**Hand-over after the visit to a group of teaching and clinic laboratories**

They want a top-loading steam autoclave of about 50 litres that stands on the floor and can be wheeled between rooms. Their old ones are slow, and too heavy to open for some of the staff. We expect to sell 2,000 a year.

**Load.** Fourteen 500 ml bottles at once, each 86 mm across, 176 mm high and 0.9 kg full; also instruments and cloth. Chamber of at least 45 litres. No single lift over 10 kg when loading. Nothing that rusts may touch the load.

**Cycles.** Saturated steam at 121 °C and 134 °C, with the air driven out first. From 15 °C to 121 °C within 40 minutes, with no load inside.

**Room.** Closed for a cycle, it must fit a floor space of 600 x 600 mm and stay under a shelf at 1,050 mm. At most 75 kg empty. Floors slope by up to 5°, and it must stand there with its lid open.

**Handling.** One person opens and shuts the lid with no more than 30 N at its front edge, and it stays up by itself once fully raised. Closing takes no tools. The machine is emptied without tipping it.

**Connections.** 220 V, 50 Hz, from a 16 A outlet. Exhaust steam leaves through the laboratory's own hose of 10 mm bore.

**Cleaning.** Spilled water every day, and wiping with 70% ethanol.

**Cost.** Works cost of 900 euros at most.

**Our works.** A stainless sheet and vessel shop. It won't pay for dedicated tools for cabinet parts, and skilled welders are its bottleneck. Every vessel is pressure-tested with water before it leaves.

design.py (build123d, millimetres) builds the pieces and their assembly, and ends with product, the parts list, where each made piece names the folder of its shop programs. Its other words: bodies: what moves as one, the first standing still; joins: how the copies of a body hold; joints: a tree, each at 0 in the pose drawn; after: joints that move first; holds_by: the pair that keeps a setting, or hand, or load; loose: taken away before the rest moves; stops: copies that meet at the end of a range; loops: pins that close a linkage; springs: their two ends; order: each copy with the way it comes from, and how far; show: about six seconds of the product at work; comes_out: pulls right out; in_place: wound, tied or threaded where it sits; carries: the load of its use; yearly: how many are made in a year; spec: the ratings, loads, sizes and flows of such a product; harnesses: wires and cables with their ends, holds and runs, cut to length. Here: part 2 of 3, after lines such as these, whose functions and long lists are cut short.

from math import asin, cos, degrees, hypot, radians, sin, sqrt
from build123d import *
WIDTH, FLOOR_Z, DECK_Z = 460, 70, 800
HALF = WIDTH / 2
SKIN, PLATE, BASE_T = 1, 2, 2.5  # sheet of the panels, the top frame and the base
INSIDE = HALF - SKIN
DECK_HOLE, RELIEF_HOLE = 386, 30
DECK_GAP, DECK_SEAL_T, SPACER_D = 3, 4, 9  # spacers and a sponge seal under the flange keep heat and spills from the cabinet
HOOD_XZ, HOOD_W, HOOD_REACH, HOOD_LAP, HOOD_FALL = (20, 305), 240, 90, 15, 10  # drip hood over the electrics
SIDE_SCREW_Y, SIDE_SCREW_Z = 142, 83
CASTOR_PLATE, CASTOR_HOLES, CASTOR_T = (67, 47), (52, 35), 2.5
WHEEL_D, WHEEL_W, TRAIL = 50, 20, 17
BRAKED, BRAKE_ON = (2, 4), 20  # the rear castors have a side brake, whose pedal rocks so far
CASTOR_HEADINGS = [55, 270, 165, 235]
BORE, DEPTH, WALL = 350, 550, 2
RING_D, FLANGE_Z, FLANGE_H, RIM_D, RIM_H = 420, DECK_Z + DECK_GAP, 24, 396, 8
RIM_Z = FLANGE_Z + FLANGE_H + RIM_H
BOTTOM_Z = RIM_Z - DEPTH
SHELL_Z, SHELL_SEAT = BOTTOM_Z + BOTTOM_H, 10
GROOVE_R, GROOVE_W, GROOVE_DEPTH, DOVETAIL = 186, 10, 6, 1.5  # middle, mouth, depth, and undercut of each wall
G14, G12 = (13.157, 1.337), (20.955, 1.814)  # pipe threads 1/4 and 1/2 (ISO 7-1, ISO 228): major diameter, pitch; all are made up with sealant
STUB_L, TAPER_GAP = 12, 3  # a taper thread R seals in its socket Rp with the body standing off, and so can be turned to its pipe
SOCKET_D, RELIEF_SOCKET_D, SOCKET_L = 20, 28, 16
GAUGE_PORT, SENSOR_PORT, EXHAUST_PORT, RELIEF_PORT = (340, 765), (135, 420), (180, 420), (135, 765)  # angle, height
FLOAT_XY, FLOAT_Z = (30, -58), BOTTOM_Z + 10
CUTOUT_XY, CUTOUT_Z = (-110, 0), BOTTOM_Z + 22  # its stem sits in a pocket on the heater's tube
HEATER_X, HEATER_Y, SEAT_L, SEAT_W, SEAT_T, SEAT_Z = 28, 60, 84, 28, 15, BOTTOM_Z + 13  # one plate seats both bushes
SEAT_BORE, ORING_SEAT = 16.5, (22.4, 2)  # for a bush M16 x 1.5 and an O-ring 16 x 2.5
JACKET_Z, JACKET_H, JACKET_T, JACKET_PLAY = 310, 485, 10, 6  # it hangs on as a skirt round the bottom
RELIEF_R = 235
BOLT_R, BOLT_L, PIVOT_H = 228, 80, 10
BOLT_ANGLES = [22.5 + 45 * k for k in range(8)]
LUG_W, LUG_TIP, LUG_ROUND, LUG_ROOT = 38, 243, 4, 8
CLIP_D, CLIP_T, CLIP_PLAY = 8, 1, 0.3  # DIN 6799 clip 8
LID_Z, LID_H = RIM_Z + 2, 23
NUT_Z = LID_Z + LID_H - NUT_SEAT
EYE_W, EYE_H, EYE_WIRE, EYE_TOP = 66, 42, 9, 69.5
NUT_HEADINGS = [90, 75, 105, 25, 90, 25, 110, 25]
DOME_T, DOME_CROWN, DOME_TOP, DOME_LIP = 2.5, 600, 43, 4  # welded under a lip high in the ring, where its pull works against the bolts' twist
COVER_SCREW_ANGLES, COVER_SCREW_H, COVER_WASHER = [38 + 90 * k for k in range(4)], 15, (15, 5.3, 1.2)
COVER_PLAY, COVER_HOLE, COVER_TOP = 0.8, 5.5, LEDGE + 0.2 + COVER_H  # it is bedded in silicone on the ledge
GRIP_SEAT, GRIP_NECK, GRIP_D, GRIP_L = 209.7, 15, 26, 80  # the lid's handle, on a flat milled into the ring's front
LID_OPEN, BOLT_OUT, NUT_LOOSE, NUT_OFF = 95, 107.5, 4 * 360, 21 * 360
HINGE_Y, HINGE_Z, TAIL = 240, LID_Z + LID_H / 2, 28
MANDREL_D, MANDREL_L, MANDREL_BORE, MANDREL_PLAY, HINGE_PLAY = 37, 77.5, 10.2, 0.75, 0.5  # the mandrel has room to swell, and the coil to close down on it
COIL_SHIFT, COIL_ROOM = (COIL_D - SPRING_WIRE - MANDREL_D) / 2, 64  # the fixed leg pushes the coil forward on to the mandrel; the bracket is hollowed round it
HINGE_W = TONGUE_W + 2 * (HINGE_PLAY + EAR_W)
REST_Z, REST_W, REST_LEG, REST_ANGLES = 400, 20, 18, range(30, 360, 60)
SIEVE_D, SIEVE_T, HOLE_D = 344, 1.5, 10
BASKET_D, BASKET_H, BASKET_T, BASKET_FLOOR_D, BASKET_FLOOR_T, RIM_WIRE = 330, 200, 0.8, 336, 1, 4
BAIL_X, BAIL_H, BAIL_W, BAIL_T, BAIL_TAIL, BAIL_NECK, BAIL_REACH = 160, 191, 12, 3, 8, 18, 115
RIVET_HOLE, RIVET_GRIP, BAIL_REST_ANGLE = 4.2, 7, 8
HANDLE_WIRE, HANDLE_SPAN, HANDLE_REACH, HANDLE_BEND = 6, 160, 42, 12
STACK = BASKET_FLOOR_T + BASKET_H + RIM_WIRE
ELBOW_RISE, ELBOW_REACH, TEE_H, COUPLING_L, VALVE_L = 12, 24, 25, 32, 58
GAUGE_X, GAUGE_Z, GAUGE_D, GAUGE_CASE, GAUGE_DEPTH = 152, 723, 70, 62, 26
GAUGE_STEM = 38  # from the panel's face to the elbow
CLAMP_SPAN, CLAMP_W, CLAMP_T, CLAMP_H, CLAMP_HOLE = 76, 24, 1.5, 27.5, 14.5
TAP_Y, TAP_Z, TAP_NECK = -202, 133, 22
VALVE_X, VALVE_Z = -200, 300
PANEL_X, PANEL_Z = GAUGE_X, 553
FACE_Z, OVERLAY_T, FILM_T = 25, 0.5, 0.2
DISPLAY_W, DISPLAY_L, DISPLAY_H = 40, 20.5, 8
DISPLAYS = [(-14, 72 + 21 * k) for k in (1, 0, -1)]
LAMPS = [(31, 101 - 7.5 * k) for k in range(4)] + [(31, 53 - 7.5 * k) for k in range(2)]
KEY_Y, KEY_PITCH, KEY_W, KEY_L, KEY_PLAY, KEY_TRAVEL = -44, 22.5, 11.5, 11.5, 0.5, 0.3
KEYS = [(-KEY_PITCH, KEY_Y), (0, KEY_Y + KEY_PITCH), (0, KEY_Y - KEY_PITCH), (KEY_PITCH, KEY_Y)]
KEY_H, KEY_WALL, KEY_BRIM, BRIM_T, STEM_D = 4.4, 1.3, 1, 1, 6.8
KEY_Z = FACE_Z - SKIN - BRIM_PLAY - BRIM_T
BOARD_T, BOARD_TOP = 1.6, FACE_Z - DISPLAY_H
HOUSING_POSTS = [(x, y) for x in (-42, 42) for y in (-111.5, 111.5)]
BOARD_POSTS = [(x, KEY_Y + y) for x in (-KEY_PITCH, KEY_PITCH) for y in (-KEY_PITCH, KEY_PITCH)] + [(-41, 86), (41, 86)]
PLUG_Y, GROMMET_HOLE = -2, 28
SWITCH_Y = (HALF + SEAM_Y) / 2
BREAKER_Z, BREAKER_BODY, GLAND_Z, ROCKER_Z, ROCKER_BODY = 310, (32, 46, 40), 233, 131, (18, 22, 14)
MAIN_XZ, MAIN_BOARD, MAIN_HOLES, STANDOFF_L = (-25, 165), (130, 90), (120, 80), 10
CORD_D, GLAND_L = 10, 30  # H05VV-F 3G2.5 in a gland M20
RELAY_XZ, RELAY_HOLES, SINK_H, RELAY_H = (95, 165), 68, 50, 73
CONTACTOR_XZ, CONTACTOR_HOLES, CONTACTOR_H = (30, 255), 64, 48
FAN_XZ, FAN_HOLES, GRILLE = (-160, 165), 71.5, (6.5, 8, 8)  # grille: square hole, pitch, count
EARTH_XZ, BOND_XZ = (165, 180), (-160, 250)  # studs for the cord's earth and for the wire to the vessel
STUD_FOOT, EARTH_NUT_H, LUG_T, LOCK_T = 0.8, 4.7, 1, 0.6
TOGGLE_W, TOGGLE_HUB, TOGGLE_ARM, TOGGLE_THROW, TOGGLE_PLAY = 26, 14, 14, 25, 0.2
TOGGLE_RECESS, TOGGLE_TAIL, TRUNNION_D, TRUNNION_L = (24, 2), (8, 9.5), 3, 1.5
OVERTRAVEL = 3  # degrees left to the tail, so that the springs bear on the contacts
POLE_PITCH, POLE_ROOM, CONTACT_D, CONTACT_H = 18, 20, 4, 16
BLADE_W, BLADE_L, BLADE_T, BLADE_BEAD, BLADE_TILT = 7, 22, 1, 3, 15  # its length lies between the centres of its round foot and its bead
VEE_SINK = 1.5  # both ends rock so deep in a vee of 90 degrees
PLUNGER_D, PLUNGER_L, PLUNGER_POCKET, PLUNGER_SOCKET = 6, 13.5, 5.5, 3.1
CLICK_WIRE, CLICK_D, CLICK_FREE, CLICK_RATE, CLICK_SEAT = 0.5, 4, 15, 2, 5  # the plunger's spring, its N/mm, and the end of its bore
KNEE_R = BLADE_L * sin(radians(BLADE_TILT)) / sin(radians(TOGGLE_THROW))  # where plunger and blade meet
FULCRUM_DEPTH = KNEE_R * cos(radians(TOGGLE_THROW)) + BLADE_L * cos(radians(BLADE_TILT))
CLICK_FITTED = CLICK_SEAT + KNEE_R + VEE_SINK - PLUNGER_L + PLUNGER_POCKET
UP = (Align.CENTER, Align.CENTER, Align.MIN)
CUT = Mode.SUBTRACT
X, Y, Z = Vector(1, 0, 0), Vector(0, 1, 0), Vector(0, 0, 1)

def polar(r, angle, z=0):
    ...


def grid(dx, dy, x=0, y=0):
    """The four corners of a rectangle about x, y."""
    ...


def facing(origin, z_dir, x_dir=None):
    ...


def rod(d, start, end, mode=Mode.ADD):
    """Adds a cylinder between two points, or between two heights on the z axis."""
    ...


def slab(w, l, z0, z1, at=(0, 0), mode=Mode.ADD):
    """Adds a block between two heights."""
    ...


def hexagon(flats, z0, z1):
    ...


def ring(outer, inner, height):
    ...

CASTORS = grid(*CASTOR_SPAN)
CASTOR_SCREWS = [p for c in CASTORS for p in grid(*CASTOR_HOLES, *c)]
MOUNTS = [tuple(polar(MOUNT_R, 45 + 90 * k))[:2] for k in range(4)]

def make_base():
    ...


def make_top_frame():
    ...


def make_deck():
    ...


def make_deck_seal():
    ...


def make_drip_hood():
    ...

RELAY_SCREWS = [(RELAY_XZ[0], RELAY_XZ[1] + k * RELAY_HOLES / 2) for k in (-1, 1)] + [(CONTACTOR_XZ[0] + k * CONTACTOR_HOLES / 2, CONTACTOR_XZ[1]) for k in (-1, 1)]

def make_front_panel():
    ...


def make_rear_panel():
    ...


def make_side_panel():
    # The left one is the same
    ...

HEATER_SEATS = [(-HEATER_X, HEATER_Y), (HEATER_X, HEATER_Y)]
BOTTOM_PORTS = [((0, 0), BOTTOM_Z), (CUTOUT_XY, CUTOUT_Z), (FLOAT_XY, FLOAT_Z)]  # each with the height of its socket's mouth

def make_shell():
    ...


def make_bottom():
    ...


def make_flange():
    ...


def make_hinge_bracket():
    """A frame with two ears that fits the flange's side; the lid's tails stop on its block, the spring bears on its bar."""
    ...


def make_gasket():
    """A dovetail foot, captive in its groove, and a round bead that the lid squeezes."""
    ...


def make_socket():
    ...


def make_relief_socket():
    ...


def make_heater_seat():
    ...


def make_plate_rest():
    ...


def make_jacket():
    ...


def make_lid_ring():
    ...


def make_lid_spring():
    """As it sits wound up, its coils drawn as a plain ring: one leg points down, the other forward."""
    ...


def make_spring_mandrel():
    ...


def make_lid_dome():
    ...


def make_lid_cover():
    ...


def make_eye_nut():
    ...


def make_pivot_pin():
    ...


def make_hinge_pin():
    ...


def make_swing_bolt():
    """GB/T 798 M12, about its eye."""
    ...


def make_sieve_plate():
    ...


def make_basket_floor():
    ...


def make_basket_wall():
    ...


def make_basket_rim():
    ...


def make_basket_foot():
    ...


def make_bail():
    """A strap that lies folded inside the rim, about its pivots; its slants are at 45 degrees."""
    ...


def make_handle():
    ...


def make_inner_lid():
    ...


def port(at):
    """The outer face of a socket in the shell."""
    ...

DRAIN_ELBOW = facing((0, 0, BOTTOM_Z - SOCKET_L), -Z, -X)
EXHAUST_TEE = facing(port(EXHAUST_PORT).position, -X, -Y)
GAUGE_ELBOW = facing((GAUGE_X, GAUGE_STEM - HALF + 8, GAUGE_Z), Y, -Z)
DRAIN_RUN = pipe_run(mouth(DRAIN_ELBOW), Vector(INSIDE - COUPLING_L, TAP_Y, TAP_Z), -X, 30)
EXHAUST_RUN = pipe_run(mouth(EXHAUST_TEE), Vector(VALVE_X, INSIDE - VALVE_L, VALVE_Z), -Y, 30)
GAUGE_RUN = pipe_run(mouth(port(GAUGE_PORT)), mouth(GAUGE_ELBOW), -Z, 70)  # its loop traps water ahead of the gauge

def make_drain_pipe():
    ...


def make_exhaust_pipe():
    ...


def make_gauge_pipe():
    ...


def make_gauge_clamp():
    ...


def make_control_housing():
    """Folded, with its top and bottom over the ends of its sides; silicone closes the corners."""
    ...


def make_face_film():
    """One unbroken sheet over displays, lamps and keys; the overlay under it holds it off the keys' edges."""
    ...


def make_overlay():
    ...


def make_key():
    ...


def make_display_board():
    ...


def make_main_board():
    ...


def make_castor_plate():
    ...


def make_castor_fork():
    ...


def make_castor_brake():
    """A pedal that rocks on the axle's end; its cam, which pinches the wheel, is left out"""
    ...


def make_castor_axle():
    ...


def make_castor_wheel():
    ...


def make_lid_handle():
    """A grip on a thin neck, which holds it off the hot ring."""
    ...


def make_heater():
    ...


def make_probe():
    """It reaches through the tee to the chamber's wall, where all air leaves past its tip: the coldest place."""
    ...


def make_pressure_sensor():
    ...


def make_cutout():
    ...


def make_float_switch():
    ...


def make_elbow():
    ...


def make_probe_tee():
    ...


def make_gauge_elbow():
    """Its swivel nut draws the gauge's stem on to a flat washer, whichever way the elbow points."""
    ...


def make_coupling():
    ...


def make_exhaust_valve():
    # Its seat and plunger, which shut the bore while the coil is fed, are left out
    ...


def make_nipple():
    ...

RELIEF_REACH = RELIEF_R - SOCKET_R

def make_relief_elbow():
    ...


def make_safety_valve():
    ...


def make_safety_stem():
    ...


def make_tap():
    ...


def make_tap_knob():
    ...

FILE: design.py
def make_gauge():
    with BuildPart() as part:
        rod(GAUGE_D, 0, 6)
        fillet(part.edges().sort_by(Axis.Z)[-1], 3)
        rod(GAUGE_CASE, 0, -GAUGE_DEPTH)
        rod(14, 0, -GAUGE_STEM - 8)
        rod(4, -GAUGE_DEPTH, -GAUGE_STEM - 8, CUT)
        rod(GAUGE_CASE - 2, 0, 5.5, CUT)
        rod(GAUGE_CASE - 4, 0, 6, CUT)
    return part.part


def make_gauge_dial():
    with BuildPart() as part:
        rod(GAUGE_CASE - 2, 0, 1)
        with BuildSketch(Plane.XY.offset(1)):
            with PolarLocations(22, 41, -45, 270, endpoint=True):
                Rectangle(2.4, 0.5)
            with PolarLocations(21, 9, -45, 270, endpoint=True):
                Rectangle(4.4, 0.9)
        extrude(amount=-0.3, mode=CUT)
        Hole(1.05)
    return part.part


def make_gauge_pointer():
    with BuildPart() as part:
        with BuildSketch(Plane.XY.offset(2)):
            Polygon((-16, -1.2), (21, -0.5), (21, 0.5), (-16, 1.2), align=None)
            Circle(3)
        extrude(amount=0.8)
        rod(2, 0, 2)
    return part.part


def make_gauge_glass():
    with BuildPart() as part:
        rod(GAUGE_CASE - 2, 3.5, 5.5)
    return part.part


def snap_in(w, l, depth, bezel):
    """A switch's case: its bezel on z = 0, and a sprung barb behind the panel at each end."""
    with BuildPart() as part:
        slab(*bezel, 0, 2.5)
        chamfer(part.edges().group_by(Axis.Z)[-1], 1)
        slab(w, l, -depth, 0)
        with BuildSketch(Plane.YZ):
            Polygon((l / 2, -SKIN - 6), (l / 2 + 0.7, -SKIN), (-l / 2 - 0.7, -SKIN), (-l / 2, -SKIN - 6), align=None)
        extrude(amount=w / 4, both=True)
    return part.part


BREAKER_TABS, ROCKER_TABS = grid(POLE_PITCH, 30), [(0, -5), (0, 5)]
POLE_XS = (-POLE_PITCH / 2, POLE_PITCH / 2)


def vee():
    """The groove, open toward +z, in which a blade rocks about the x axis."""
    apex = BLADE_T / sqrt(2)
    with BuildPart() as part:
        with BuildSketch(Plane.YZ):
            Polygon((0, -apex), (apex + VEE_SINK, VEE_SINK), (-apex - VEE_SINK, VEE_SINK), align=None)
        extrude(amount=BLADE_W / 2 + TOGGLE_PLAY, both=True)
    return part.part


def make_breaker():
    """Case, tabs, blade seats and fixed contacts as one piece, without the trip."""
    half, (recess_l, recess_depth), (tail_t, tail_l) = TOGGLE_W / 2 + TOGGLE_PLAY, TOGGLE_RECESS, TOGGLE_TAIL
    with BuildPart() as part:
        add(snap_in(*BREAKER_BODY, (38, 54)))
        slab(2 * half, recess_l, -recess_depth, 3, mode=CUT)
        for d, reach in ((TOGGLE_HUB + 2 * TOGGLE_PLAY, half), (TRUNNION_D + TOGGLE_PLAY, half + TRUNNION_L)):
            rod(d, -X * reach, X * reach, CUT)
        with BuildSketch(Plane.YZ):
            for side in (-1, 0, 1):
                Rectangle(tail_t, tail_l + 1, rotation=side * (TOGGLE_THROW + OVERTRAVEL), align=(Align.CENTER, Align.MAX))
        extrude(amount=half, both=True, mode=CUT)
        for x in POLE_XS:
            slab(BLADE_W + 2 * TOGGLE_PLAY, POLE_ROOM, VEE_SINK - FULCRUM_DEPTH, -TOGGLE_HUB / 2, (x, 0), CUT)
            with Locations((x, 0, -FULCRUM_DEPTH)):
                add(vee(), mode=CUT)
                for side in (-1, 1):  # the fixed contact, and the rest opposite it
                    with Locations(Rot(-side * BLADE_TILT, 0, 0)):
                        rod(CONTACT_D, (0, side * BLADE_T / 2, CONTACT_H), (0, side * POLE_ROOM / 2, CONTACT_H))
        for at in BREAKER_TABS:
            slab(6.3, 0.8, -BREAKER_BODY[2] - 9, -BREAKER_BODY[2], at)
    return part.part


def make_breaker_toggle():
    tail_t, tail_l = TOGGLE_TAIL
    with BuildPart() as part:
        for d, reach in ((TOGGLE_HUB, TOGGLE_W / 2), (TRUNNION_D, TOGGLE_W / 2 + TRUNNION_L)):
            rod(d, -X * reach, X * reach)
        with BuildSketch(Plane.YZ):
            SlotCenterPoint((0, TOGGLE_ARM / 2), (0, TOGGLE_ARM), 5)
        extrude(amount=TOGGLE_W / 2, both=True)
        slab(TOGGLE_W, tail_t, -tail_l, 0)
        for x in POLE_XS:
            rod(PLUNGER_D + TOGGLE_PLAY, (x, 0, CLICK_SEAT), (x, 0, -tail_l), CUT)
    return part.part


def make_breaker_plunger():
    top = PLUNGER_L - VEE_SINK
    with BuildPart() as part:
        rod(PLUNGER_D, -VEE_SINK, top)
        rod(CLICK_D + TOGGLE_PLAY, top, top - PLUNGER_POCKET, CUT)
        rod(PLUNGER_SOCKET, -X * PLUNGER_D, X * PLUNGER_D, CUT)
        add(vee(), rotation=(180, 0, 0), mode=CUT)
    return part.part


def make_breaker_spring():
    return ring(CLICK_D, CLICK_D - 2 * CLICK_WIRE, CLICK_FITTED)


def make_breaker_blade():
    with BuildPart() as part:
        with BuildSketch(Plane.YZ):
            SlotCenterPoint((0, BLADE_L / 2), (0, BLADE_L), BLADE_T)
            with Locations((0, BLADE_L)):
                Circle(BLADE_BEAD / 2)
        extrude(amount=BLADE_W / 2, both=True)
    return part.part


def make_rocker_switch():
    with BuildPart() as part:
        add(snap_in(*ROCKER_BODY, (21, 25)))
        slab(15.2, 19, -5, 3, mode=CUT)
        for at in ROCKER_TABS:
            slab(4.8, 0.8, -ROCKER_BODY[2] - 8, -ROCKER_BODY[2], at)
    return part.part


def make_rocker():
    with BuildPart() as part:
        with BuildSketch(Plane.YZ):
            Polygon((-8, 0), (0, -2), (8, 0), (7, 5), (0, 4), (-7, 5), align=None)
        extrude(amount=7.5, both=True)
    return part.part


def make_gland():
    with BuildPart() as part:
        rod(24, 7, GLAND_L)
        fillet(part.edges().sort_by(Axis.Z)[-1], 4)
        add(hexagon(24, 0, 4))
        rod(20, -13, 7)
        Hole(CORD_D / 2)
    return part.part


def make_relay():
    with BuildPart() as part:
        slab(14, 110, 0, SINK_H)
        for z in range(2, SINK_H + 1, 8):
            slab(80, 110, z - 2, z)  # upright fins, open at both sides
        slab(45, 58, SINK_H, RELAY_H)
        with GridLocations(0, RELAY_HOLES, 1, 2):
            rod(4, 0, 10, CUT)
    return part.part


CONTACTOR_TABS = [[(x, y, CONTACTOR_H) for y in (-9, 9)] for x in (18, 0, -18)]  # line, load, coil


def make_contactor():
    with BuildPart() as part:
        slab(CONTACTOR_HOLES + 12, 34, 0, 9)
        slab(52, 34, 0, CONTACTOR_H)
        for x, y, z in sum(CONTACTOR_TABS, []):
            slab(6.3, 0.8, z, z + 9, (x, y))
        with GridLocations(CONTACTOR_HOLES, 0, 2, 1):
            Hole(2)
    return part.part


def make_fan():
    with BuildPart() as part:
        with BuildSketch():
            RectangleRounded(80, 80, 4)
            Circle(38, mode=CUT)
            with GridLocations(FAN_HOLES, FAN_HOLES, 2, 2):
                Circle(4.3 / 2, mode=CUT)
        extrude(amount=25)
        rod(32, 3, 25)
        slab(78, 4, 22, 25)
        with Locations((0, 0, 12)), PolarLocations(25, 7):
            Box(22, 18, 1.2, rotation=(40, 0, 0))
    return part.part


def make_display():
    with BuildPart() as part:
        slab(DISPLAY_W, DISPLAY_L, 0, DISPLAY_H)
        with BuildSketch(Plane.XY.offset(DISPLAY_H)):
            with GridLocations(DISPLAY_W / 4, 0, 4, 1):
                with GridLocations(0, 7, 1, 3):
                    Rectangle(4.4, 1.1)
                with GridLocations(6, 7, 2, 2):
                    Rectangle(1.1, 5.8)
                with Locations((4.3, -7.5)):
                    Circle(0.5)
        extrude(amount=-0.2, mode=CUT)
    return part.part


def make_lamp():
    with BuildPart() as part:
        rod(3, 0, DISPLAY_H)
        fillet(part.edges().sort_by(Axis.Z)[-1], 1.2)
        rod(4, 0, 4.3)
    return part.part


def make_key_switch():
    with BuildPart() as part:
        slab(12, 12, 0, 3.5)
        rod(STEM_D + 0.1, 2, 3.5, CUT)
    return part.part


def make_key_stem():
    with BuildPart() as part:
        rod(STEM_D, 2 + KEY_TRAVEL, KEY_Z + KEY_H - KEY_WALL - BOARD_TOP)
    return part.part


def grommet(hole, sheet, bore):
    with BuildPart() as part:
        rod(hole + 5, -sheet - 2, 2)
        with Locations((0, 0, -sheet)):
            add(ring(2 * hole, hole, sheet), mode=CUT)
        Hole(bore / 2)
    return part.part


def make_tie_mount():
    with BuildPart() as part:
        slab(20, 20, 0, 1.5)
        slab(8, 5, 0, 5)
        slab(5, 5, 1.5, 3.5, mode=CUT)
    return part.part


# Standard fasteners

def round_screw(d, length, head_d, head_h, key=0):
    """A pan head with a cross recess, or a button head with a socket for this key."""
    with BuildPart() as part:
        rod(head_d, 0, head_h)
        fillet(part.edges().sort_by(Axis.Z)[-1], 0.7 * head_h)
        rod(d, 0, -length)
        if key:
            add(hexagon(key, 0.3 * head_h, head_h), mode=CUT)
        else:
            with Locations((0, 0, head_h / 2)), PolarLocations(0, 2, 0, 180):
                Box(d, d / 5, head_h, align=UP, mode=CUT)
    return part.part


def hex_screw(d, length, flats, head_h):
    with BuildPart() as part:
        add(hexagon(flats, 0, head_h))
        rod(d, 0, -length)
    return part.part


def hex_nut(d, flats, height):
    with BuildPart() as part:
        add(hexagon(flats, 0, height))
        Hole(d / 2)
    return part.part


def make_clip():
    with BuildPart() as part:
        add(ring(16, CLIP_D, CLIP_T))
        slab(8, 6.9, 0, CLIP_T, (-5, 0), CUT)
    return part.part


def make_rivet():
    with BuildPart() as part:
        rod(7, -RIVET_GRIP - 2.4, 2.4)
        fillet(part.edges().filter_by(GeomType.CIRCLE), 2.3)
        with Locations((0, 0, -RIVET_GRIP)):
            add(ring(8, 4, RIVET_GRIP), mode=CUT)
    return part.part


def make_oring():
    with BuildPart() as part:
        Torus(9.25, 1.25)
    return part.part


def make_stud():
    with BuildPart() as part:
        rod(6.5, 0, STUD_FOOT)
        rod(5, 0, 16)
    return part.part


# Places

def on_front(x, z, out=0):
    return facing((x, -HALF - out, z), -Y, X)


def on_rear(x, z, inward=0):
    return facing((x, INSIDE - inward, z), -Y, X)


def behind(x, z):
    return facing((x, HALF, z), Y, X)


def on_right(y, z):
    return facing((HALF, y, z), X, Y)


def under(xy, z):
    return facing((*xy, z), -Z, X)


FLIP = Rot(180, 0, 0)
CONTROL, GAUGE = on_front(PANEL_X, PANEL_Z), on_front(GAUGE_X, GAUGE_Z)
MAIN = on_rear(*MAIN_XZ, STANDOFF_L - SKIN)
BREAKER_AT, ROCKER_AT = on_right(SWITCH_Y, BREAKER_Z), on_right(SWITCH_Y, ROCKER_Z)
TOGGLE = BREAKER_AT * Rot(TOGGLE_THROW, 0, 0)
PLUNGERS = [TOGGLE * Pos(x, 0, -KNEE_R) for x in POLE_XS]
CLICK_SPRINGS = [TOGGLE * Pos(x, 0, CLICK_SEAT - CLICK_FITTED) for x in POLE_XS]
BLADES = [BREAKER_AT * Pos(x, 0, -FULCRUM_DEPTH) * Rot(-BLADE_TILT, 0, 0) for x in POLE_XS]
TAP = Pos(HALF, TAP_Y, TAP_Z)
RELIEF = Pos(polar(RELIEF_R, RELIEF_PORT[0], DECK_Z + 3)) * Rot(0, 0, RELIEF_PORT[0])
PROBE, HINGE = EXHAUST_TEE * Pos(0, 0, TEE_H), Pos(0, HINGE_Y, HINGE_Z)
SPRING = HINGE * Pos(0, -COIL_SHIFT)
LID_HANDLE = facing((0, -GRIP_SEAT, HINGE_Z), -Y)
FORKS = [Pos(*c) * Rot(0, 0, a) for c, a in zip(CASTORS, CASTOR_HEADINGS)]
AXLES = [f * Pos(TRAIL, 0, WHEEL_D / 2) * Rot(90, 0, 0) for f in FORKS]
PIVOTS = [polar(BOLT_R, a, FLANGE_Z + PIVOT_H) for a in BOLT_ANGLES]
PIN_WAYS = [polar(1, a - 90 if cos(radians(a)) > 0 else a + 90) for a in BOLT_ANGLES]  # heads toward the front
PINS = [facing(p + way * LUG_W / 2, way, Z) for p, way in zip(PIVOTS, PIN_WAYS)]
HINGE_PIN = facing((HINGE_W / 2, HINGE_Y, HINGE_Z), X, Z)
CLIPS = [pin * Pos(0, 0, -grip - CLIP_PLAY - CLIP_T) for pin, grip in zip(PINS + [HINGE_PIN], [LUG_W] * len(PINS) + [HINGE_W])]
NUTS = [Pos(polar(BOLT_R, a, NUT_Z)) * Rot(0, 0, h) for a, h in zip(BOLT_ANGLES, NUT_HEADINGS)]
BASKET_ZS = [REST_Z + SIEVE_T + RIM_WIRE + k * STACK for k in range(2)]
BAIL_ZS = [z + BASKET_FLOOR_T + BAIL_H for z in BASKET_ZS]
INNER_LID_Z = BASKET_ZS[1] + STACK
RESTS = [Rot(0, 0, a) * Pos(sqrt(BORE**2 - REST_W**2) / 2, 0, REST_Z) for a in REST_ANGLES]
RESTS += [Rot(0, 0, a) * Pos(sqrt((BASKET_D - 2 * BASKET_T) ** 2 - REST_W**2) / 2, 0, z - BAIL_W / 2) for z in BAIL_ZS for a in (-BAIL_REST_ANGLE, BAIL_REST_ANGLE)]  # the folded bails lie on these
SOCKETS = [port(p) * Pos(0, 0, -SOCKET_L) for p in (GAUGE_PORT, SENSOR_PORT, EXHAUST_PORT)]
SOCKETS += [Pos(*p, z - SOCKET_L) for p, z in BOTTOM_PORTS]
SIDE_SCREWS = [Rot(0, 0, a) * on_right(y, SIDE_SCREW_Z) for a in (0, 180) for y in (-SIDE_SCREW_Y, SIDE_SCREW_Y)]
COVER_SCREWS = [facing(polar(RING_D / 2, a, LID_Z + COVER_SCREW_H), polar(1, a)) for a in COVER_SCREW_ANGLES]
EARTHS = [on_rear(*EARTH_XZ), on_rear(*BOND_XZ), under((0, HEATER_Y), SEAT_Z - SEAT_T)]
UPRIGHT = Rot(0, 0, 90)
TIE_MOUNTS = [facing((PANEL_X, -INSIDE, z), Y, Z) for z in (490, 250)] + [Pos(x, y, FLOOR_Z + BASE_T) * UPRIGHT for x, y in ((70, -60), (-45, 90))]
TIE_MOUNTS += [on_rear(-115, 280) * UPRIGHT, Pos(95, 125, FLOOR_Z + BASE_T)]

if __name__ == "__main__":
    side_panel, socket, rest, elbow = make_side_panel(), make_socket(), make_plate_rest(), make_elbow()
    castor_plate, fork, axle, wheel, brake = make_castor_plate(), make_castor_fork(), make_castor_axle(), make_castor_wheel(), make_castor_brake()
    bolt, nut, pin, clip = make_swing_bolt(), make_eye_nut(), make_pivot_pin(), make_clip()
    wall, floor, rim, foot, bail, rivet = make_basket_wall(), make_basket_floor(), make_basket_rim(), make_basket_foot(), make_bail(), make_rivet()
    display, lamp, switch, stem, key = make_display(), make_lamp(), make_key_switch(), make_key_stem(), make_key()
    m6, m4, m3, cover_screw = hex_screw(6, 14, 10, 4), round_screw(4, 8, 8, 3.1), round_screw(3, 6, 5.6, 2.4), round_screw(5, 25, 9.5, 2.75, 3)
    fan_screw = round_screw(4.8, 9.5, 9.5, 3.7)
    m16_nut, lock_nut, oring, standoff = hex_nut(16, 24, 8), hex_nut(6, 10, 7), make_oring(), ring(4.2, 3, STANDOFF_L)
    stud, m5_nut, lock_washer = make_stud(), hex_nut(5, 8, EARTH_NUT_H), ring(10, 5.3, LOCK_T)
    assembly = Compound(children=[
        Pos(0, 0, FLOOR_Z) * make_base(),  # Base-1
        Location() * make_front_panel(),  # Front panel-1
        Location() * make_rear_panel(),  # Rear panel-1
        *[Rot(0, 0, a) * side_panel for a in (0, 180)],  # Side panel
        *[place * m4 for place in SIDE_SCREWS + [behind(*p) for p in RELAY_SCREWS]],  # Panel screw
        Pos(0, 0, DECK_Z - SKIN) * FLIP * make_top_frame(),  # Top frame-1
        Pos(0, 0, DECK_Z) * FLIP * make_deck(),  # Deck-1
        Pos(0, 0, DECK_Z) * make_deck_seal(),  # Deck seal-1
        *[Pos(*p, DECK_Z) * ring(SPACER_D, 6.4, DECK_GAP) for p in MOUNTS],  # Flange spacer
        Pos(polar(RELIEF_R, RELIEF_PORT[0], DECK_Z)) * grommet(RELIEF_HOLE, SKIN + PLATE, 20),  # Relief grommet-1
        on_rear(*HOOD_XZ) * make_drip_hood(),  # Drip hood-1
        *[Pos(*c) * castor_plate for c in CASTORS],  # Castor plate
        *[place * fork for place in FORKS],  # Castor fork
        *[place * axle for place in AXLES],  # Castor axle
        *[place * wheel for place in AXLES],  # Castor wheel
        *[AXLES[k - 1] * brake for k in BRAKED],  # Castor brake
        *[under(p, FLOOR_Z - CASTOR_T) * m6 for p in CASTOR_SCREWS],  # Castor screw
        *[Pos(*p, FLOOR_Z + BASE_T) * lock_nut for p in CASTOR_SCREWS],  # Castor nut
        Pos(0, 0, SHELL_Z) * make_shell(),  # Shell-1
        Pos(0, 0, BOTTOM_Z) * make_bottom(),  # Bottom-1
        Pos(0, 0, FLANGE_Z) * make_flange(),  # Flange-1
        Pos(0, 0, FLANGE_Z) * make_hinge_bracket(),  # Hinge bracket-1
        *[under(p, DECK_Z - SKIN - PLATE) * hex_screw(6, 16, 10, 4) for p in MOUNTS],  # Flange screw
        Pos(0, 0, RIM_Z - GROOVE_DEPTH) * make_gasket(),  # Gasket-1
        *[place * socket for place in SOCKETS],  # Socket
        port(RELIEF_PORT) * Pos(0, 0, -SOCKET_L) * make_relief_socket(),  # Relief socket-1
        Pos(0, HEATER_Y, SEAT_Z - SEAT_T) * make_heater_seat(),  # Heater seat-1
        *[place * rest for place in RESTS],  # Plate rest
        Pos(0, 0, JACKET_Z) * make_jacket(),  # Jacket-1
        Pos(0, 0, LID_Z) * make_lid_ring(),  # Lid ring-1
        Pos(0, 0, LID_Z + DOME_TOP) * FLIP * make_lid_dome(),  # Lid dome-1
        Pos(0, 0, LID_Z + COVER_TOP) * FLIP * make_lid_cover(),  # Lid cover-1
        *[place * ring(*COVER_WASHER) for place in COVER_SCREWS],  # Cover washer
        *[place * Pos(0, 0, COVER_WASHER[2]) * cover_screw for place in COVER_SCREWS],  # Cover screw
        LID_HANDLE * make_lid_handle(),  # Lid handle-1
        SPRING * make_lid_spring(),  # Lid spring-1
        HINGE * facing(-X * MANDREL_L / 2, X) * make_spring_mandrel(),  # Spring mandrel-1
        HINGE_PIN * make_hinge_pin(),  # Hinge pin-1
        *[Pos(p) * Rot(0, 0, a) * bolt for p, a in zip(PIVOTS, BOLT_ANGLES)],  # Swing bolt
        *[place * pin for place in PINS],  # Pivot pin
        *[place * clip for place in CLIPS],  # Clip
        *[place * nut for place in NUTS],  # Eye nut
        Pos(0, 0, REST_Z) * make_sieve_plate(),  # Sieve plate-1
        *[Pos(0, 0, z) * floor for z in BASKET_ZS],  # Basket floor
        *[Pos(0, 0, z + BASKET_FLOOR_T) * wall for z in BASKET_ZS],  # Basket wall
        *[Pos(0, 0, z + STACK - RIM_WIRE / 2) * rim for z in BASKET_ZS],  # Basket rim
        *[Pos(0, 0, z - RIM_WIRE / 2) * foot for z in (*BASKET_ZS, INNER_LID_Z)],  # Basket foot
        *[Pos(0, 0, z) * bail for z in BAIL_ZS],  # Bail
        *[facing(way * BASKET_D / 2 + Z * z, way) * rivet for z in BAIL_ZS for way in (X, -X)],  # Bail rivet
        facing((0, -HANDLE_SPAN / 2, INNER_LID_Z + BASKET_FLOOR_T), -X, Z) * make_handle(),  # Handle-1
        Pos(0, 0, INNER_LID_Z) * make_inner_lid(),  # Inner lid-1
        Pos(0, 0, SEAT_Z) * make_heater(),  # Heater-1
        *[Pos(*p, SEAT_Z - ORING_SEAT[1] / 2) * oring for p in HEATER_SEATS],  # Heater seal
        *[under(p, SEAT_Z - SEAT_T) * m16_nut for p in HEATER_SEATS],  # Heater nut
        PROBE * make_probe(),  # Temperature probe-1
        under(CUTOUT_XY, CUTOUT_Z - SOCKET_L) * make_cutout(),  # Overheat cut-out-1
        Pos(*FLOAT_XY, FLOAT_Z) * make_float_switch(),  # Float switch-1
        port(SENSOR_PORT) * make_pressure_sensor(),  # Pressure sensor-1
        *[place * elbow for place in (DRAIN_ELBOW, port(GAUGE_PORT))],  # Elbow
        EXHAUST_TEE * make_probe_tee(),  # Probe tee-1
        DRAIN_RUN[0] * make_drain_pipe(),  # Drain pipe-1
        facing((INSIDE, TAP_Y, TAP_Z), -X) * make_coupling(),  # Coupling-1
        TAP * make_tap(),  # Tap-1
        TAP * Pos(TAP_NECK, 0, 0) * Rot(0, 0, -10) * make_tap_knob(),  # Tap knob-1
        EXHAUST_RUN[0] * make_exhaust_pipe(),  # Exhaust pipe-1
        on_rear(VALVE_X, VALVE_Z) * make_exhaust_valve(),  # Exhaust valve-1
        behind(VALVE_X, VALVE_Z) * make_nipple(),  # Hose nipple-1
        port(RELIEF_PORT) * make_relief_elbow(),  # Relief elbow-1
        RELIEF * make_safety_valve(),  # Safety valve-1
        RELIEF * make_safety_stem(),  # Safety valve stem-1
        GAUGE_RUN[0] * make_gauge_pipe(),  # Gauge pipe-1
        GAUGE_ELBOW * make_gauge_elbow(),  # Gauge elbow-1
        GAUGE_ELBOW * ring(11.5, 5, 1),  # Gauge washer-1
        GAUGE * make_gauge(),  # Gauge-1
        GAUGE * make_gauge_dial(),  # Gauge dial-1
        GAUGE * Rot(0, 0, 225) * make_gauge_pointer(),  # Gauge pointer-1
        GAUGE * make_gauge_glass(),  # Gauge glass-1
        GAUGE * Pos(0, 0, -SKIN - CLAMP_H - CLAMP_T) * Rot(0, 0, 90) * make_gauge_clamp(),  # Gauge clamp-1
        GAUGE * Pos(0, 0, -SKIN - CLAMP_H - CLAMP_T) * FLIP * hex_nut(14, 21, 7),  # Gauge nut-1

        CONTROL * make_control_housing(),  # Control housing-1
        CONTROL * Pos(0, 0, FACE_Z) * make_overlay(),  # Overlay-1
        CONTROL * Pos(0, 0, FACE_Z + OVERLAY_T) * make_face_film(),  # Face film-1
        *[CONTROL * Pos(*p) * ring(4.2, 3, FACE_Z) for p in HOUSING_POSTS],  # Housing standoff
        *[CONTROL * Pos(*p, BOARD_TOP) * ring(4.2, 3, DISPLAY_H) for p in BOARD_POSTS],  # Display standoff
        *[CONTROL * Pos(*p, -SKIN) * FLIP * m3 for p in HOUSING_POSTS],  # Housing screw
        CONTROL * Pos(0, 0, BOARD_TOP - BOARD_T) * make_display_board(),  # Display board-1
        *[CONTROL * Pos(*p, BOARD_TOP - BOARD_T) * FLIP * m3 for p in BOARD_POSTS],  # Display screw
        *[CONTROL * Pos(*p, BOARD_TOP) * display for p in DISPLAYS],  # Display
        *[CONTROL * Pos(*p, BOARD_TOP) * lamp for p in LAMPS],  # Lamp
        *[CONTROL * Pos(*p, BOARD_TOP) * switch for p in KEYS],  # Key switch
        *[CONTROL * Pos(*p, BOARD_TOP) * stem for p in KEYS],  # Key stem
        *[CONTROL * Pos(*p, KEY_Z) * key for p in KEYS],  # Key
        CONTROL * Pos(0, PLUG_Y) * grommet(GROMMET_HOLE, SKIN, 22),  # Grommet-1
        BREAKER_AT * make_breaker(),  # Breaker-1
        TOGGLE * make_breaker_toggle(),  # Breaker toggle-1
        *[place * make_breaker_plunger() for place in PLUNGERS],  # Breaker plunger
        *[place * make_breaker_spring() for place in CLICK_SPRINGS],  # Breaker spring
        *[place * make_breaker_blade() for place in BLADES],  # Breaker blade
        on_right(SWITCH_Y, ROCKER_Z) * make_rocker_switch(),  # Rocker switch-1
        on_right(SWITCH_Y, ROCKER_Z) * Rot(12, 0, 0) * make_rocker(),  # Rocker-1
        on_right(SWITCH_Y, GLAND_Z) * make_gland(),  # Cord gland-1
        on_right(SWITCH_Y, GLAND_Z) * Pos(0, 0, -SKIN) * FLIP * hex_nut(20, 30, 10),  # Gland nut-1
        MAIN * make_main_board(),  # Main board-1
        *[on_rear(*p, -SKIN) * standoff for p in grid(*MAIN_HOLES, *MAIN_XZ)],  # Standoff
        *[MAIN * Pos(*p, BOARD_T) * m3 for p in grid(*MAIN_HOLES)],  # Board screw
        on_rear(*RELAY_XZ) * make_relay(),  # Heater relay-1
        on_rear(*CONTACTOR_XZ) * make_contactor(),  # Contactor-1
        on_rear(*FAN_XZ) * make_fan(),  # Fan-1
        *[behind(*p) * fan_screw for p in grid(FAN_HOLES, FAN_HOLES, *FAN_XZ)],  # Fan screw
        *[place * stud for place in EARTHS],  # Earth stud
        *[place * Pos(0, 0, STUD_FOOT + h) * m5_nut for h in (0, EARTH_NUT_H + LUG_T + LOCK_T) for place in EARTHS],  # Earth nut
        *[place * Pos(0, 0, STUD_FOOT + EARTH_NUT_H + LUG_T) * lock_washer for place in EARTHS],  # Lock washer
        *[place * make_tie_mount() for place in TIE_MOUNTS],  # Tie mount
    ])

# Product

STEEL = "stainless steel 304"
BRUSHED, POLISHED = "brushed stainless steel", "polished stainless steel"


def made(finish, *names, material=STEEL, **more):
    return {n: {"folder": n.lower().replace(" ", "_"), "material": material, "finish": finish, **more} for n in names}


def bought(what, finish, material, grams, *threads):
    """A bought unit; each thread is (male, (d, pitch), from, to), its ends points or heights on the z axis."""
    point = lambda p: p if isinstance(p, tuple) else (0, 0, p)
    return {"bought": what, "finish": finish, "material": material, "grams": grams,
            "threads": [{"male": male, "d": d, "pitch": pitch, "from": point(a), "to": point(b)} for male, (d, pitch), a, b in threads]}


def standard(size):
    return {"bought": size, "finish": STEEL, "material": STEEL}


def copies(name, count, first=1):
    return [f"{name}-{k}" for k in range(first, first + count)]


def put(names, *moves):
    """A step of assembly; the moves lead from its place outward."""
    return {"put": [names] if isinstance(names, str) else names, **({"path": list(moves)} if moves else {})}


def group(name, *steps):
    return {"group": name, "steps": list(steps)}


STUB, M10, M12, M14, M16, SPINDLE = (True, G14, TAPER_GAP, TAPER_GAP - STUB_L), (10, 1), (12, 1.75), (14, 1.5), (16, 1.5), (10, 1.5)
CASTOR, TAP_UNIT, SAFETY = "swivel castor 50 mm, 50 kg, two of the four with a side brake", "stainless bib tap G1/4, 10 bar", "stainless safety valve R1/2, set to 2.4 bar, with lifting ring"
DIAL, ROCKER = "Bourdon pressure gauge 60 mm, 0 to 4 bar, with steam temperature scale", "rocker switch 250 V 6 A, snap-in"
BREAKER = f"two-pole circuit breaker 250 V 16 A, snap-in, with compression springs wire {CLICK_WIRE}, free length {CLICK_FREE}, {CLICK_RATE} N/mm"
POLES, BREAKER_ON = (1, 2), 2 * TOGGLE_THROW
TACT = "tactile switch 12 x 12 x 7, 2.5 N"
BOLTS = range(1, len(BOLT_ANGLES) + 1)
LOOSE = {f"nut {k}": NUT_LOOSE for k in BOLTS}
FREED = {**LOOSE, **{f"bolt {k}": BOLT_OUT for k in BOLTS}}
OPENED = {**FREED, "lid": LID_OPEN}
LIFTS, LIFT_OUT, TAP_OPEN = {"inner lid": 1300, "basket 2": 1150, "basket 1": 1010}, 250, 540  # lifted clear of the lid's handle as it swings
ASIDE = {name: {**OPENED, **dict(list(LIFTS.items())[:k])} for k, name in enumerate(LIFTS)}  # what moves before each carrier


def end(on, by, place, points, out=Z):
    """A wire end on a bought unit: its pins, and the way the wires leave, in the unit's own coordinates."""
    pins = [(place * Pos(*p)).position for p in points]
    return {"on": on, "by": by, "at": sum(pins, Vector()) / len(pins), "out": (place * Pos(out)).position - place.position,
            **({} if by == "lead" else {"pins": {str(k): p for k, p in enumerate(pins, 1)}})}


def plug(ref, on="Main board-1"):
    return {"board": on, "ref": ref, "keyed": "coloured housings"}


def tie(k, bundle):
    place = TIE_MOUNTS[k - 1]
    return {"tie": f"Tie mount-{k}", "at": (place * Pos(0, 0, 5 + bundle / 2)).position, "along": place.x_axis.direction}


def lug(k, out):
    place = EARTHS[k - 1]
    return {"on": f"Earth nut-{k}", "by": "ring M5", "at": (place * Pos(0, 0, STUD_FOOT + EARTH_NUT_H)).position, "out": out, "row": place.z_axis.direction}


def branch(at, along):
    return {"at": at, "along": along}


def leads(start, finish, size, amps, *nets):
    """Wires pin for pin; each net is (name, colour)."""
    return [[net, f"{start}.{k}", f"{finish}.{k}", f"{size} {colour}", amps] for k, (net, colour) in enumerate(nets, 1)]


BREAKER_IN, BREAKER_OUT = ([(x, y, -BREAKER_BODY[2]) for x, y in BREAKER_TABS[k::2]] for k in (0, 1))
LINE, LOAD, COIL = (end("Contactor-1", "spade 6.3", on_rear(*CONTACTOR_XZ), tabs) for tabs in CONTACTOR_TABS)
HEATER_AMPS, LAST_FITTED = 13.6, "Gauge pipe-1"
BROWN, BLUE, LATER = "2.5 mm2 silicone brown", "2.5 mm2 silicone blue", {"after": LAST_FITTED}
HARNESSES = [
    {"name": "Cord", **LATER,  # it goes on to a 16 A plug
     "ends": {"supply": {"by": "open", "at": [HALF + GLAND_L + 5, SWITCH_Y, GLAND_Z], "out": -X}, "strip": {"by": "strip", "at": [HALF - 30, SWITCH_Y, GLAND_Z], "along": -X},
              "breaker": end("Breaker-1", "spade 6.3", BREAKER_AT, BREAKER_IN, -Z),
              "earth": lug(1, Z)},
     "holds": {"gland": {"by": "Cord gland-1", "at": [HALF + 10, SWITCH_Y, GLAND_Z], "along": -X}},
     "runs": [["supply", 25, "gland", 40, "strip"], ["strip", 125, [145, SWITCH_Y, 262], "breaker"], ["strip", 140, [130, 208, 245], "earth"]],  # the earth core has most slack, and parts last
     "cables": [{"kind": "3x2.5 cable", "d": CORD_D, "from": "supply", "to": "strip",
                 "cores": [["L", "1", "1", "brown", HEATER_AMPS], ["N", "2", "2", "blue", HEATER_AMPS], ["PE", "3", "3", "green-yellow", 0]]}],
     "wires": [["L", "strip.1", "breaker.1", "2.5 mm2 brown", HEATER_AMPS], ["N", "strip.2", "breaker.2", "2.5 mm2 blue", HEATER_AMPS], ["PE", "strip.3", "earth.1", "2.5 mm2 green-yellow"]]},
    {"name": "Vessel earth", **LATER, "ends": {"cabinet": lug(2, -Z), "vessel": lug(3, Y)},
     "runs": [["cabinet", 260, [-135, 185, 222], [-40, 115, 255], "vessel"]], "wires": [["PE", "cabinet.1", "vessel.1", "2.5 mm2 silicone green-yellow"]]},
    {"name": "Power", **LATER,
     "ends": {"breaker": end("Breaker-1", "spade 6.3", BREAKER_AT, BREAKER_OUT, -Z), "board": plug("J1"), "line": LINE,
              "rocker": end("Rocker switch-1", "spade 4.8", ROCKER_AT, [(*p, -ROCKER_BODY[2]) for p in ROCKER_TABS], -Z)},
     "holds": {"tie": tie(6, 5), "split": branch([155, 150, 280], -Z), "corner": branch([165, 150, 150], -Z)},
     "runs": [["breaker", 75, "split", 140, [105, 135, 252], "line"], ["split", 135, "corner", 70, "rocker"], ["corner", 115, "tie", 170, [35, 140, 150], "board"]],
     "wires": [["L", "breaker.1", "line.1", BROWN, HEATER_AMPS], ["N", "breaker.2", "line.2", BLUE, HEATER_AMPS],
               ["L", "breaker.1", "rocker.1", "1 mm2 silicone brown", 0.2], ["L", "rocker.2", "board.2", "1 mm2 silicone brown", 0.2],
               ["N", "breaker.2", "board.1", "1 mm2 silicone blue", 0.2]]},
    {"name": "Heater", **LATER,  # the contactor drops with the rocker, and on low water, excess pressure or a relay that sticks on
     "ends": {"load": LOAD, "cutout": end("Overheat cut-out-1", "spade 6.3", under(CUTOUT_XY, CUTOUT_Z - SOCKET_L), [(-7, 0, 22), (7, 0, 22)]),
              "relay": end("Heater relay-1", "screw", on_rear(*RELAY_XZ), [(x, 29, RELAY_H - 7) for x in (-12, 12)], Y),
              "heater": end("Heater-1", "spade 6.3", Pos(0, 0, SEAT_Z), [(*p, -34) for p in HEATER_SEATS], -Z)},
     "holds": {"front": branch([35, 125, 225], -Z), "under": branch([0, 90, 190], -Y)},
     "runs": [["load", 60, "front", 65, "under", 75, "heater"], ["front", 100, [75, 145, 232], "relay"], ["under", 180, "cutout"]],
     "wires": [["L_ON", "load.1", "relay.1", BROWN, HEATER_AMPS], ["L_HEAT", "relay.2", "cutout.2", BROWN, HEATER_AMPS],
               ["L_SAFE", "cutout.1", "heater.2", BROWN, HEATER_AMPS], ["N_ON", "load.2", "heater.1", BLUE, HEATER_AMPS]]},
    {"name": "Signals", "after": "Tie mount-6",  # its loop lets the control housing be plugged in, and drawn off, in front of the panel
     "ends": {"display": plug("J1", "Display board-1"), "j2": {**plug("J2"), **LATER}, "j5": {**plug("J5"), **LATER},
              "level": {**end("Float switch-1", "lead", Pos(*FLOAT_XY, FLOAT_Z), [(0, 0, -SOCKET_L - 4)], -Z), **LATER}},
     "holds": {"upper": tie(1, 4), "lower": tie(2, 4), "front": tie(3, 4), "back": tie(4, 6), "join": branch([20, 20, 95], Y), "fan": branch([-50, 165, 185], Z)},
     "runs": [["display", 190, [PANEL_X + 15, -175, 560], [PANEL_X + 15, -175, 520], "upper"], {"via": ["upper", 250, "lower", 275, [115, -160, 160], "front"], "cover": "spiral"},
              ["front", 105, "join", 105, "back", 150, "fan", 55, "j2"], ["level", 210, "join"], ["fan", 60, "j5"]],
     "wires": [*leads("j2", "display", "AWG24", 0.2, ("+5V", "red"), ("GND", "black"), ("DATA", "white"), ("CLOCK", "yellow"), ("LOAD", "green"), ("KEYS", "grey")),
               *leads("j5", "level", "AWG24 PTFE", 0.01, ("HIGH", "red"), ("LOW", "yellow"), ("GND", "black"))]},
    {"name": "Exhaust", **LATER,
     "ends": {"j3": plug("J3"), "j4": plug("J4"), "j7": plug("J7"), "sensor": end("Pressure sensor-1", "lead", port(SENSOR_PORT), [(0, 0, 55)]),
              "probe": end("Temperature probe-1", "lead", PROBE, [(-8, 0, 3.5)], -X), "valve": end("Exhaust valve-1", "lead", on_rear(VALVE_X, VALVE_Z), [(14, 33, 22)], X)},
     "holds": {"tie": tie(5, 4), "corner": branch([-165, 205, 385], X), "board": branch([-75, 180, 225], X)},
     "runs": [["sensor", 55, "corner", 125, "tie", 90, "board", 45, "j4"], ["probe", 230, [-210, 150, 385], "corner"], ["valve", 105, "tie"], ["board", 55, "j3"],
              ["tie", 155, [-95, 185, 200], "j7"]],
     "wires": [*leads("j3", "probe", "AWG24 PTFE", 0.01, ("TEMP", "red"), ("GND", "white")), *leads("j7", "valve", "AWG22 silicone", 0.5, ("+12V", "red"), ("VALVE", "black")),
               *leads("j4", "sensor", "AWG24 PTFE", 0.01, ("+5V", "red"), ("PRESSURE", "yellow"), ("GND", "black"))]},
    {"name": "Fan", **LATER, "ends": {"j8": plug("J8"), "fan": end("Fan-1", "lead", on_rear(*FAN_XZ), [(40, -25, 20)], X)},
     "runs": [["fan", 70, [-98, 185, 145], "j8"]], "wires": leads("j8", "fan", "AWG24", 0.13, ("+12V", "red"), ("FAN", "black"))},
    {"name": "Relay control", **LATER,
     "ends": {"j6": plug("J6"), "coil": COIL, "relay": end("Heater relay-1", "screw", on_rear(*RELAY_XZ), [(x, -29, RELAY_H - 7) for x in (-12, 12)], -Y)},
     "runs": [["j6", 215, [0, 175, 150], [55, 165, 100], "relay"], ["j6", 110, [-5, 155, 230], "coil"]],
     "wires": [*leads("j6", "relay", "AWG22", 0.01, ("+12V", "red"), ("RELAY", "black")),
               ["+12V", "j6.3", "coil.1", "AWG22 red", 0.16], ["COIL", "j6.4", "coil.2", "AWG22 black", 0.16]]},
]


def act(name, joint, grip, at, by, curve):
    return {"act": name, "joint": joint, "from": curve[0][0], "to": curve[-1][0], "grip": grip, "at": at, "hold": "Base-1", "by": by, "curve": curve, "source": "worked"}


EYE = (NUTS[6] * Pos(0, 0, EYE_TOP - EYE_WIRE / 2)).position
LID_GRIP = (LID_HANDLE * Pos(0, 0, GRIP_NECK + GRIP_L / 2)).position
CLAMPING = [["Eye nut-7", "Lid ring-1"], ["Eye nut-7", "Swing bolt-7"], ["Gasket-1", "Lid ring-1"]]
CLICK = [c for k in POLES for c in (f"Breaker spring-{k}", [f"Breaker plunger-{k}", f"Breaker blade-{k}"])]
ACTS = [
    act("switch on", "breaker", "Breaker toggle-1", (TOGGLE * Pos(0, 0, TOGGLE_ARM)).position, CLICK, [[0, 12], [10, 7.5], [TOGGLE_THROW, 0.5], [40, -5.5], [BREAKER_ON, -8]]),
    act("loosen eye nut", "nut 7", "Eye nut-7", EYE, CLAMPING, [[0, 2400], [90, 1200], [300, 40], [NUT_LOOSE, 30]]),
    act("swing bolt out", "bolt 7", "Eye nut-7", EYE, ["weight"], [[0, 0.1], [45, -0.9], [90, -1.3], [BOLT_OUT, -1.2]]),
    act("open lid", "lid", "Lid handle-1", LID_GRIP, ["weight", "Lid spring-1"], [[0, -4], [10, 0], [35, 4], [62, 0], [LID_OPEN, -13]]),
    act("lift inner lid", "inner lid", "Handle-1", [0, 0, INNER_LID_Z + HANDLE_REACH], ["weight"], [[0, 8], [LIFT_OUT, 8]]),
    act("lift basket", "basket 2", "Bail-2", [0, BAIL_REACH, BAIL_ZS[1]], ["weight"], [[0, 20], [LIFT_OUT, 20]]),
    act("close lid", "lid", "Lid handle-1", LID_GRIP, ["weight", "Lid spring-1"], [[LID_OPEN, 14], [62, 3], [35, 0], [10, 4], [0, 9]]),
    act("swing bolt in", "bolt 7", "Eye nut-7", EYE, ["weight"], [[BOLT_OUT, 1.2], [90, 1.3], [45, 0.9], [0, 0.1]]),
    act("tighten eye nut", "nut 7", "Eye nut-7", EYE, CLAMPING, [[NUT_LOOSE, 30], [300, 40], [90, 1700], [0, 3000]]),
    act("key press", "key 4", "Key-4", (CONTROL * Pos(*KEYS[3], KEY_Z + KEY_H)).position, ["bought switch dome"], [[0, 0.5], [0.15, 2.5], [0.25, 1.3], [KEY_TRAVEL, 3]]),
    act("open drain tap", "tap", "Tap knob-1", [HALF + TAP_NECK, TAP_Y, TAP_Z + 40], ["bought seat and gland packing"], [[0, 400], [30, 80], [TAP_OPEN, 60]]),
    act("test safety valve", "safety valve", "Safety valve stem-1", (RELIEF * Pos(0, 0, 75)).position, ["bought valve spring"], [[0, 27], [3, 35]]),
]

product = {
    "name": "Vertical steam autoclave, 50 L",
    "yearly": 2000,
    "pieces": {
        **made(BRUSHED, "Base", "Front panel", "Rear panel", "Side panel", "Top frame", "Deck", "Shell", "Bottom", "Lid dome", "Heater seat", "Plate rest", "Hinge pin", "Control housing",
               "Drain pipe", "Exhaust pipe", "Gauge pipe", "Gauge clamp", "Drip hood", "Socket", "Relief socket"),
        **made(POLISHED, "Flange", "Hinge bracket", "Lid ring", "Lid cover", "Eye nut", "Sieve plate", "Basket floor", "Basket wall", "Basket rim", "Basket foot", "Bail", "Handle", "Inner lid"),
        **made(BRUSHED, "Lid spring", material="stainless spring steel 301"),
        **made(BRUSHED, "Pivot pin", material="stainless steel 17-4PH"),  # hardened
        **made("#e8e4d8 plastic", "Spring mandrel", material="PA6"),
        **made("#303030 rubber", "Gasket", material="silicone"),
        **made("#303030 rubber", "Deck seal", material="silicone"),  # closed-cell sponge
        **made("#d8d2b8 felt", "Jacket", material="felt"),  # glass-fibre needle felt
        **made("#7f8ea0 plastic", "Overlay", material="PET"),
        **made("clear", "Face film", material="PET", flexible=True),
        **made("green", "Display board", "Main board", material="FR4"),
        "Panel screw": standard("ISO7045 M4x8"), "Castor screw": standard("ISO4017 M6x14"), "Castor nut": standard("ISO7040 M6"),
        "Flange screw": standard("ISO4017 M6x16"),  # fitted with thread lock
        "Cover screw": standard("ISO7380 M5x25"), "Clip": standard("DIN6799 8"),
        "Bail rivet": standard("RIVET 4x7"),  # shouldered, so that the bail stays free
        "Heater nut": standard("ISO4035 M16x1.5"), "Gland nut": standard("ISO4035 M20x1.5"), "Gauge nut": standard("ISO4035 M14x1.5"),
        "Housing screw": standard("ISO7045 M3x6"), "Display screw": standard("ISO7045 M3x6"), "Fan screw": standard("TAPPING 4.8x9.5"),
        "Board screw": standard("ISO7045 M3x6"), "Earth nut": standard("ISO4032 M5"),
        **{name: {**standard(f"STANDOFF M3x{length}"), "material": "stainless steel 420"}  # hardened, to clinch into 304
           for name, length in (("Standoff", STANDOFF_L), ("Housing standoff", FACE_Z), ("Display standoff", DISPLAY_H))},
        "Lid handle": bought("bar handle 26 x 80, glass-filled nylon, with stainless neck and stud M8x14", "black plastic", "PA6-GF30", 100, (True, (8, 1.25), 0, -14)),
        "Earth stud": bought("weld stud ISO 13918 PT M5x16", STEEL, STEEL, 2.5, (True, (5, 0.8), STUD_FOOT, 16)),
        "Cord gland": bought("cable gland M20 x 1.5, for 7 to 13 mm", "#b8b8bc plastic", "PA6", 12, (True, (20, 1.5), 0, -13)),
        "Cover washer": bought("washer DIN 9021 M5", STEEL, STEEL, 1.5), "Flange spacer": bought("spacer 9 x 6.4 x 3", STEEL, STEEL, 0.7),
        "Gauge washer": bought("gauge sealing washer 11.5 x 5 x 1", "white plastic", "PTFE", 0.2),
        "Heater seal": {"bought": "ORING 16x2.5", "material": "silicone", "finish": "#b04030 rubber"},
        "Lock washer": bought("toothed lock washer DIN 6798 M5", STEEL, STEEL, 0.3),
        "Swing bolt": bought("swing bolt GB/T 798 M12x80, long thread", POLISHED, "stainless steel 316", 85, (True, M12, BOLT_L - 45, BOLT_L)),
        "Castor plate": bought(CASTOR, "zinc steel", "steel DC01", 90), "Castor fork": bought(CASTOR, "black plastic", "PA6-GF30", 50),
        "Castor axle": bought(CASTOR, "zinc steel", "steel C45", 10), "Castor wheel": bought(CASTOR, "#26262a plastic", "PA6", 40), "Castor brake": bought(CASTOR, "black plastic", "PA6-GF30", 3),
        "Heater": bought("immersion heater 220 V 3000 W, with thermostat pocket", STEEL, STEEL, 490, *[(True, M16, (*p, -4), (*p, -28)) for p in HEATER_SEATS]),
        "Temperature probe": bought("temperature probe Pt1000 class A, M10 x 1, with seal", STEEL, STEEL, 20, (True, M10, 0, -7)),
        "Overheat cut-out": bought("thermal cut-out 145 C, 250 V 16 A, manual reset, R1/4", STEEL, STEEL, 50, STUB),
        "Float switch": bought("two-level float switch, 150 C, R1/4", STEEL, STEEL, 60, STUB),
        "Pressure sensor": bought("pressure sensor 0 to 4 bar, 5 V, with cooling neck, R1/4", STEEL, STEEL, 80, STUB),
        "Elbow": bought("compression elbow 8 mm to R1/4", STEEL, "stainless steel 316", 55, STUB),
        "Probe tee": bought("compression tee 8 mm to R1/4 and M10 x 1", STEEL, "stainless steel 316", 60, STUB, (False, M10, TEE_H, TEE_H - 8)),
        "Gauge elbow": bought("compression elbow 8 mm to swivel nut M14 x 1.5", STEEL, "stainless steel 316", 60, (False, M14, -8, 1)),
        "Coupling": bought("compression coupling 8 mm to G1/4", STEEL, "stainless steel 316", 40, (False, G14, 0, 14)),
        "Exhaust valve": bought("steam solenoid valve 12 V 6 W, G1/4, orifice 2.5, normally open", STEEL, STEEL, 260, (False, G14, 0, 14)),  # without power it lets steam out and air in
        "Hose nipple": bought("hose nipple 10 mm to G1/4", STEEL, STEEL, 30, (True, G14, 0, -STUB_L)),
        "Relief elbow": bought("street elbow R1/2 to Rp1/2", STEEL, "stainless steel 316", 150, (True, G12, TAPER_GAP, -13), (False, G12, (-24, 0, RELIEF_REACH), (-10, 0, RELIEF_REACH))),
        "Safety valve": bought(SAFETY, STEEL, STEEL, 180, (True, G12, -11, -27)), "Safety valve stem": bought(SAFETY, STEEL, STEEL, 8),
        "Tap": bought(TAP_UNIT, "chrome", STEEL, 70, (True, G14, (0, 0, 0), (-STUB_L, 0, 0)), (False, SPINDLE, (TAP_NECK, 0, 32), (TAP_NECK, 0, 20))),
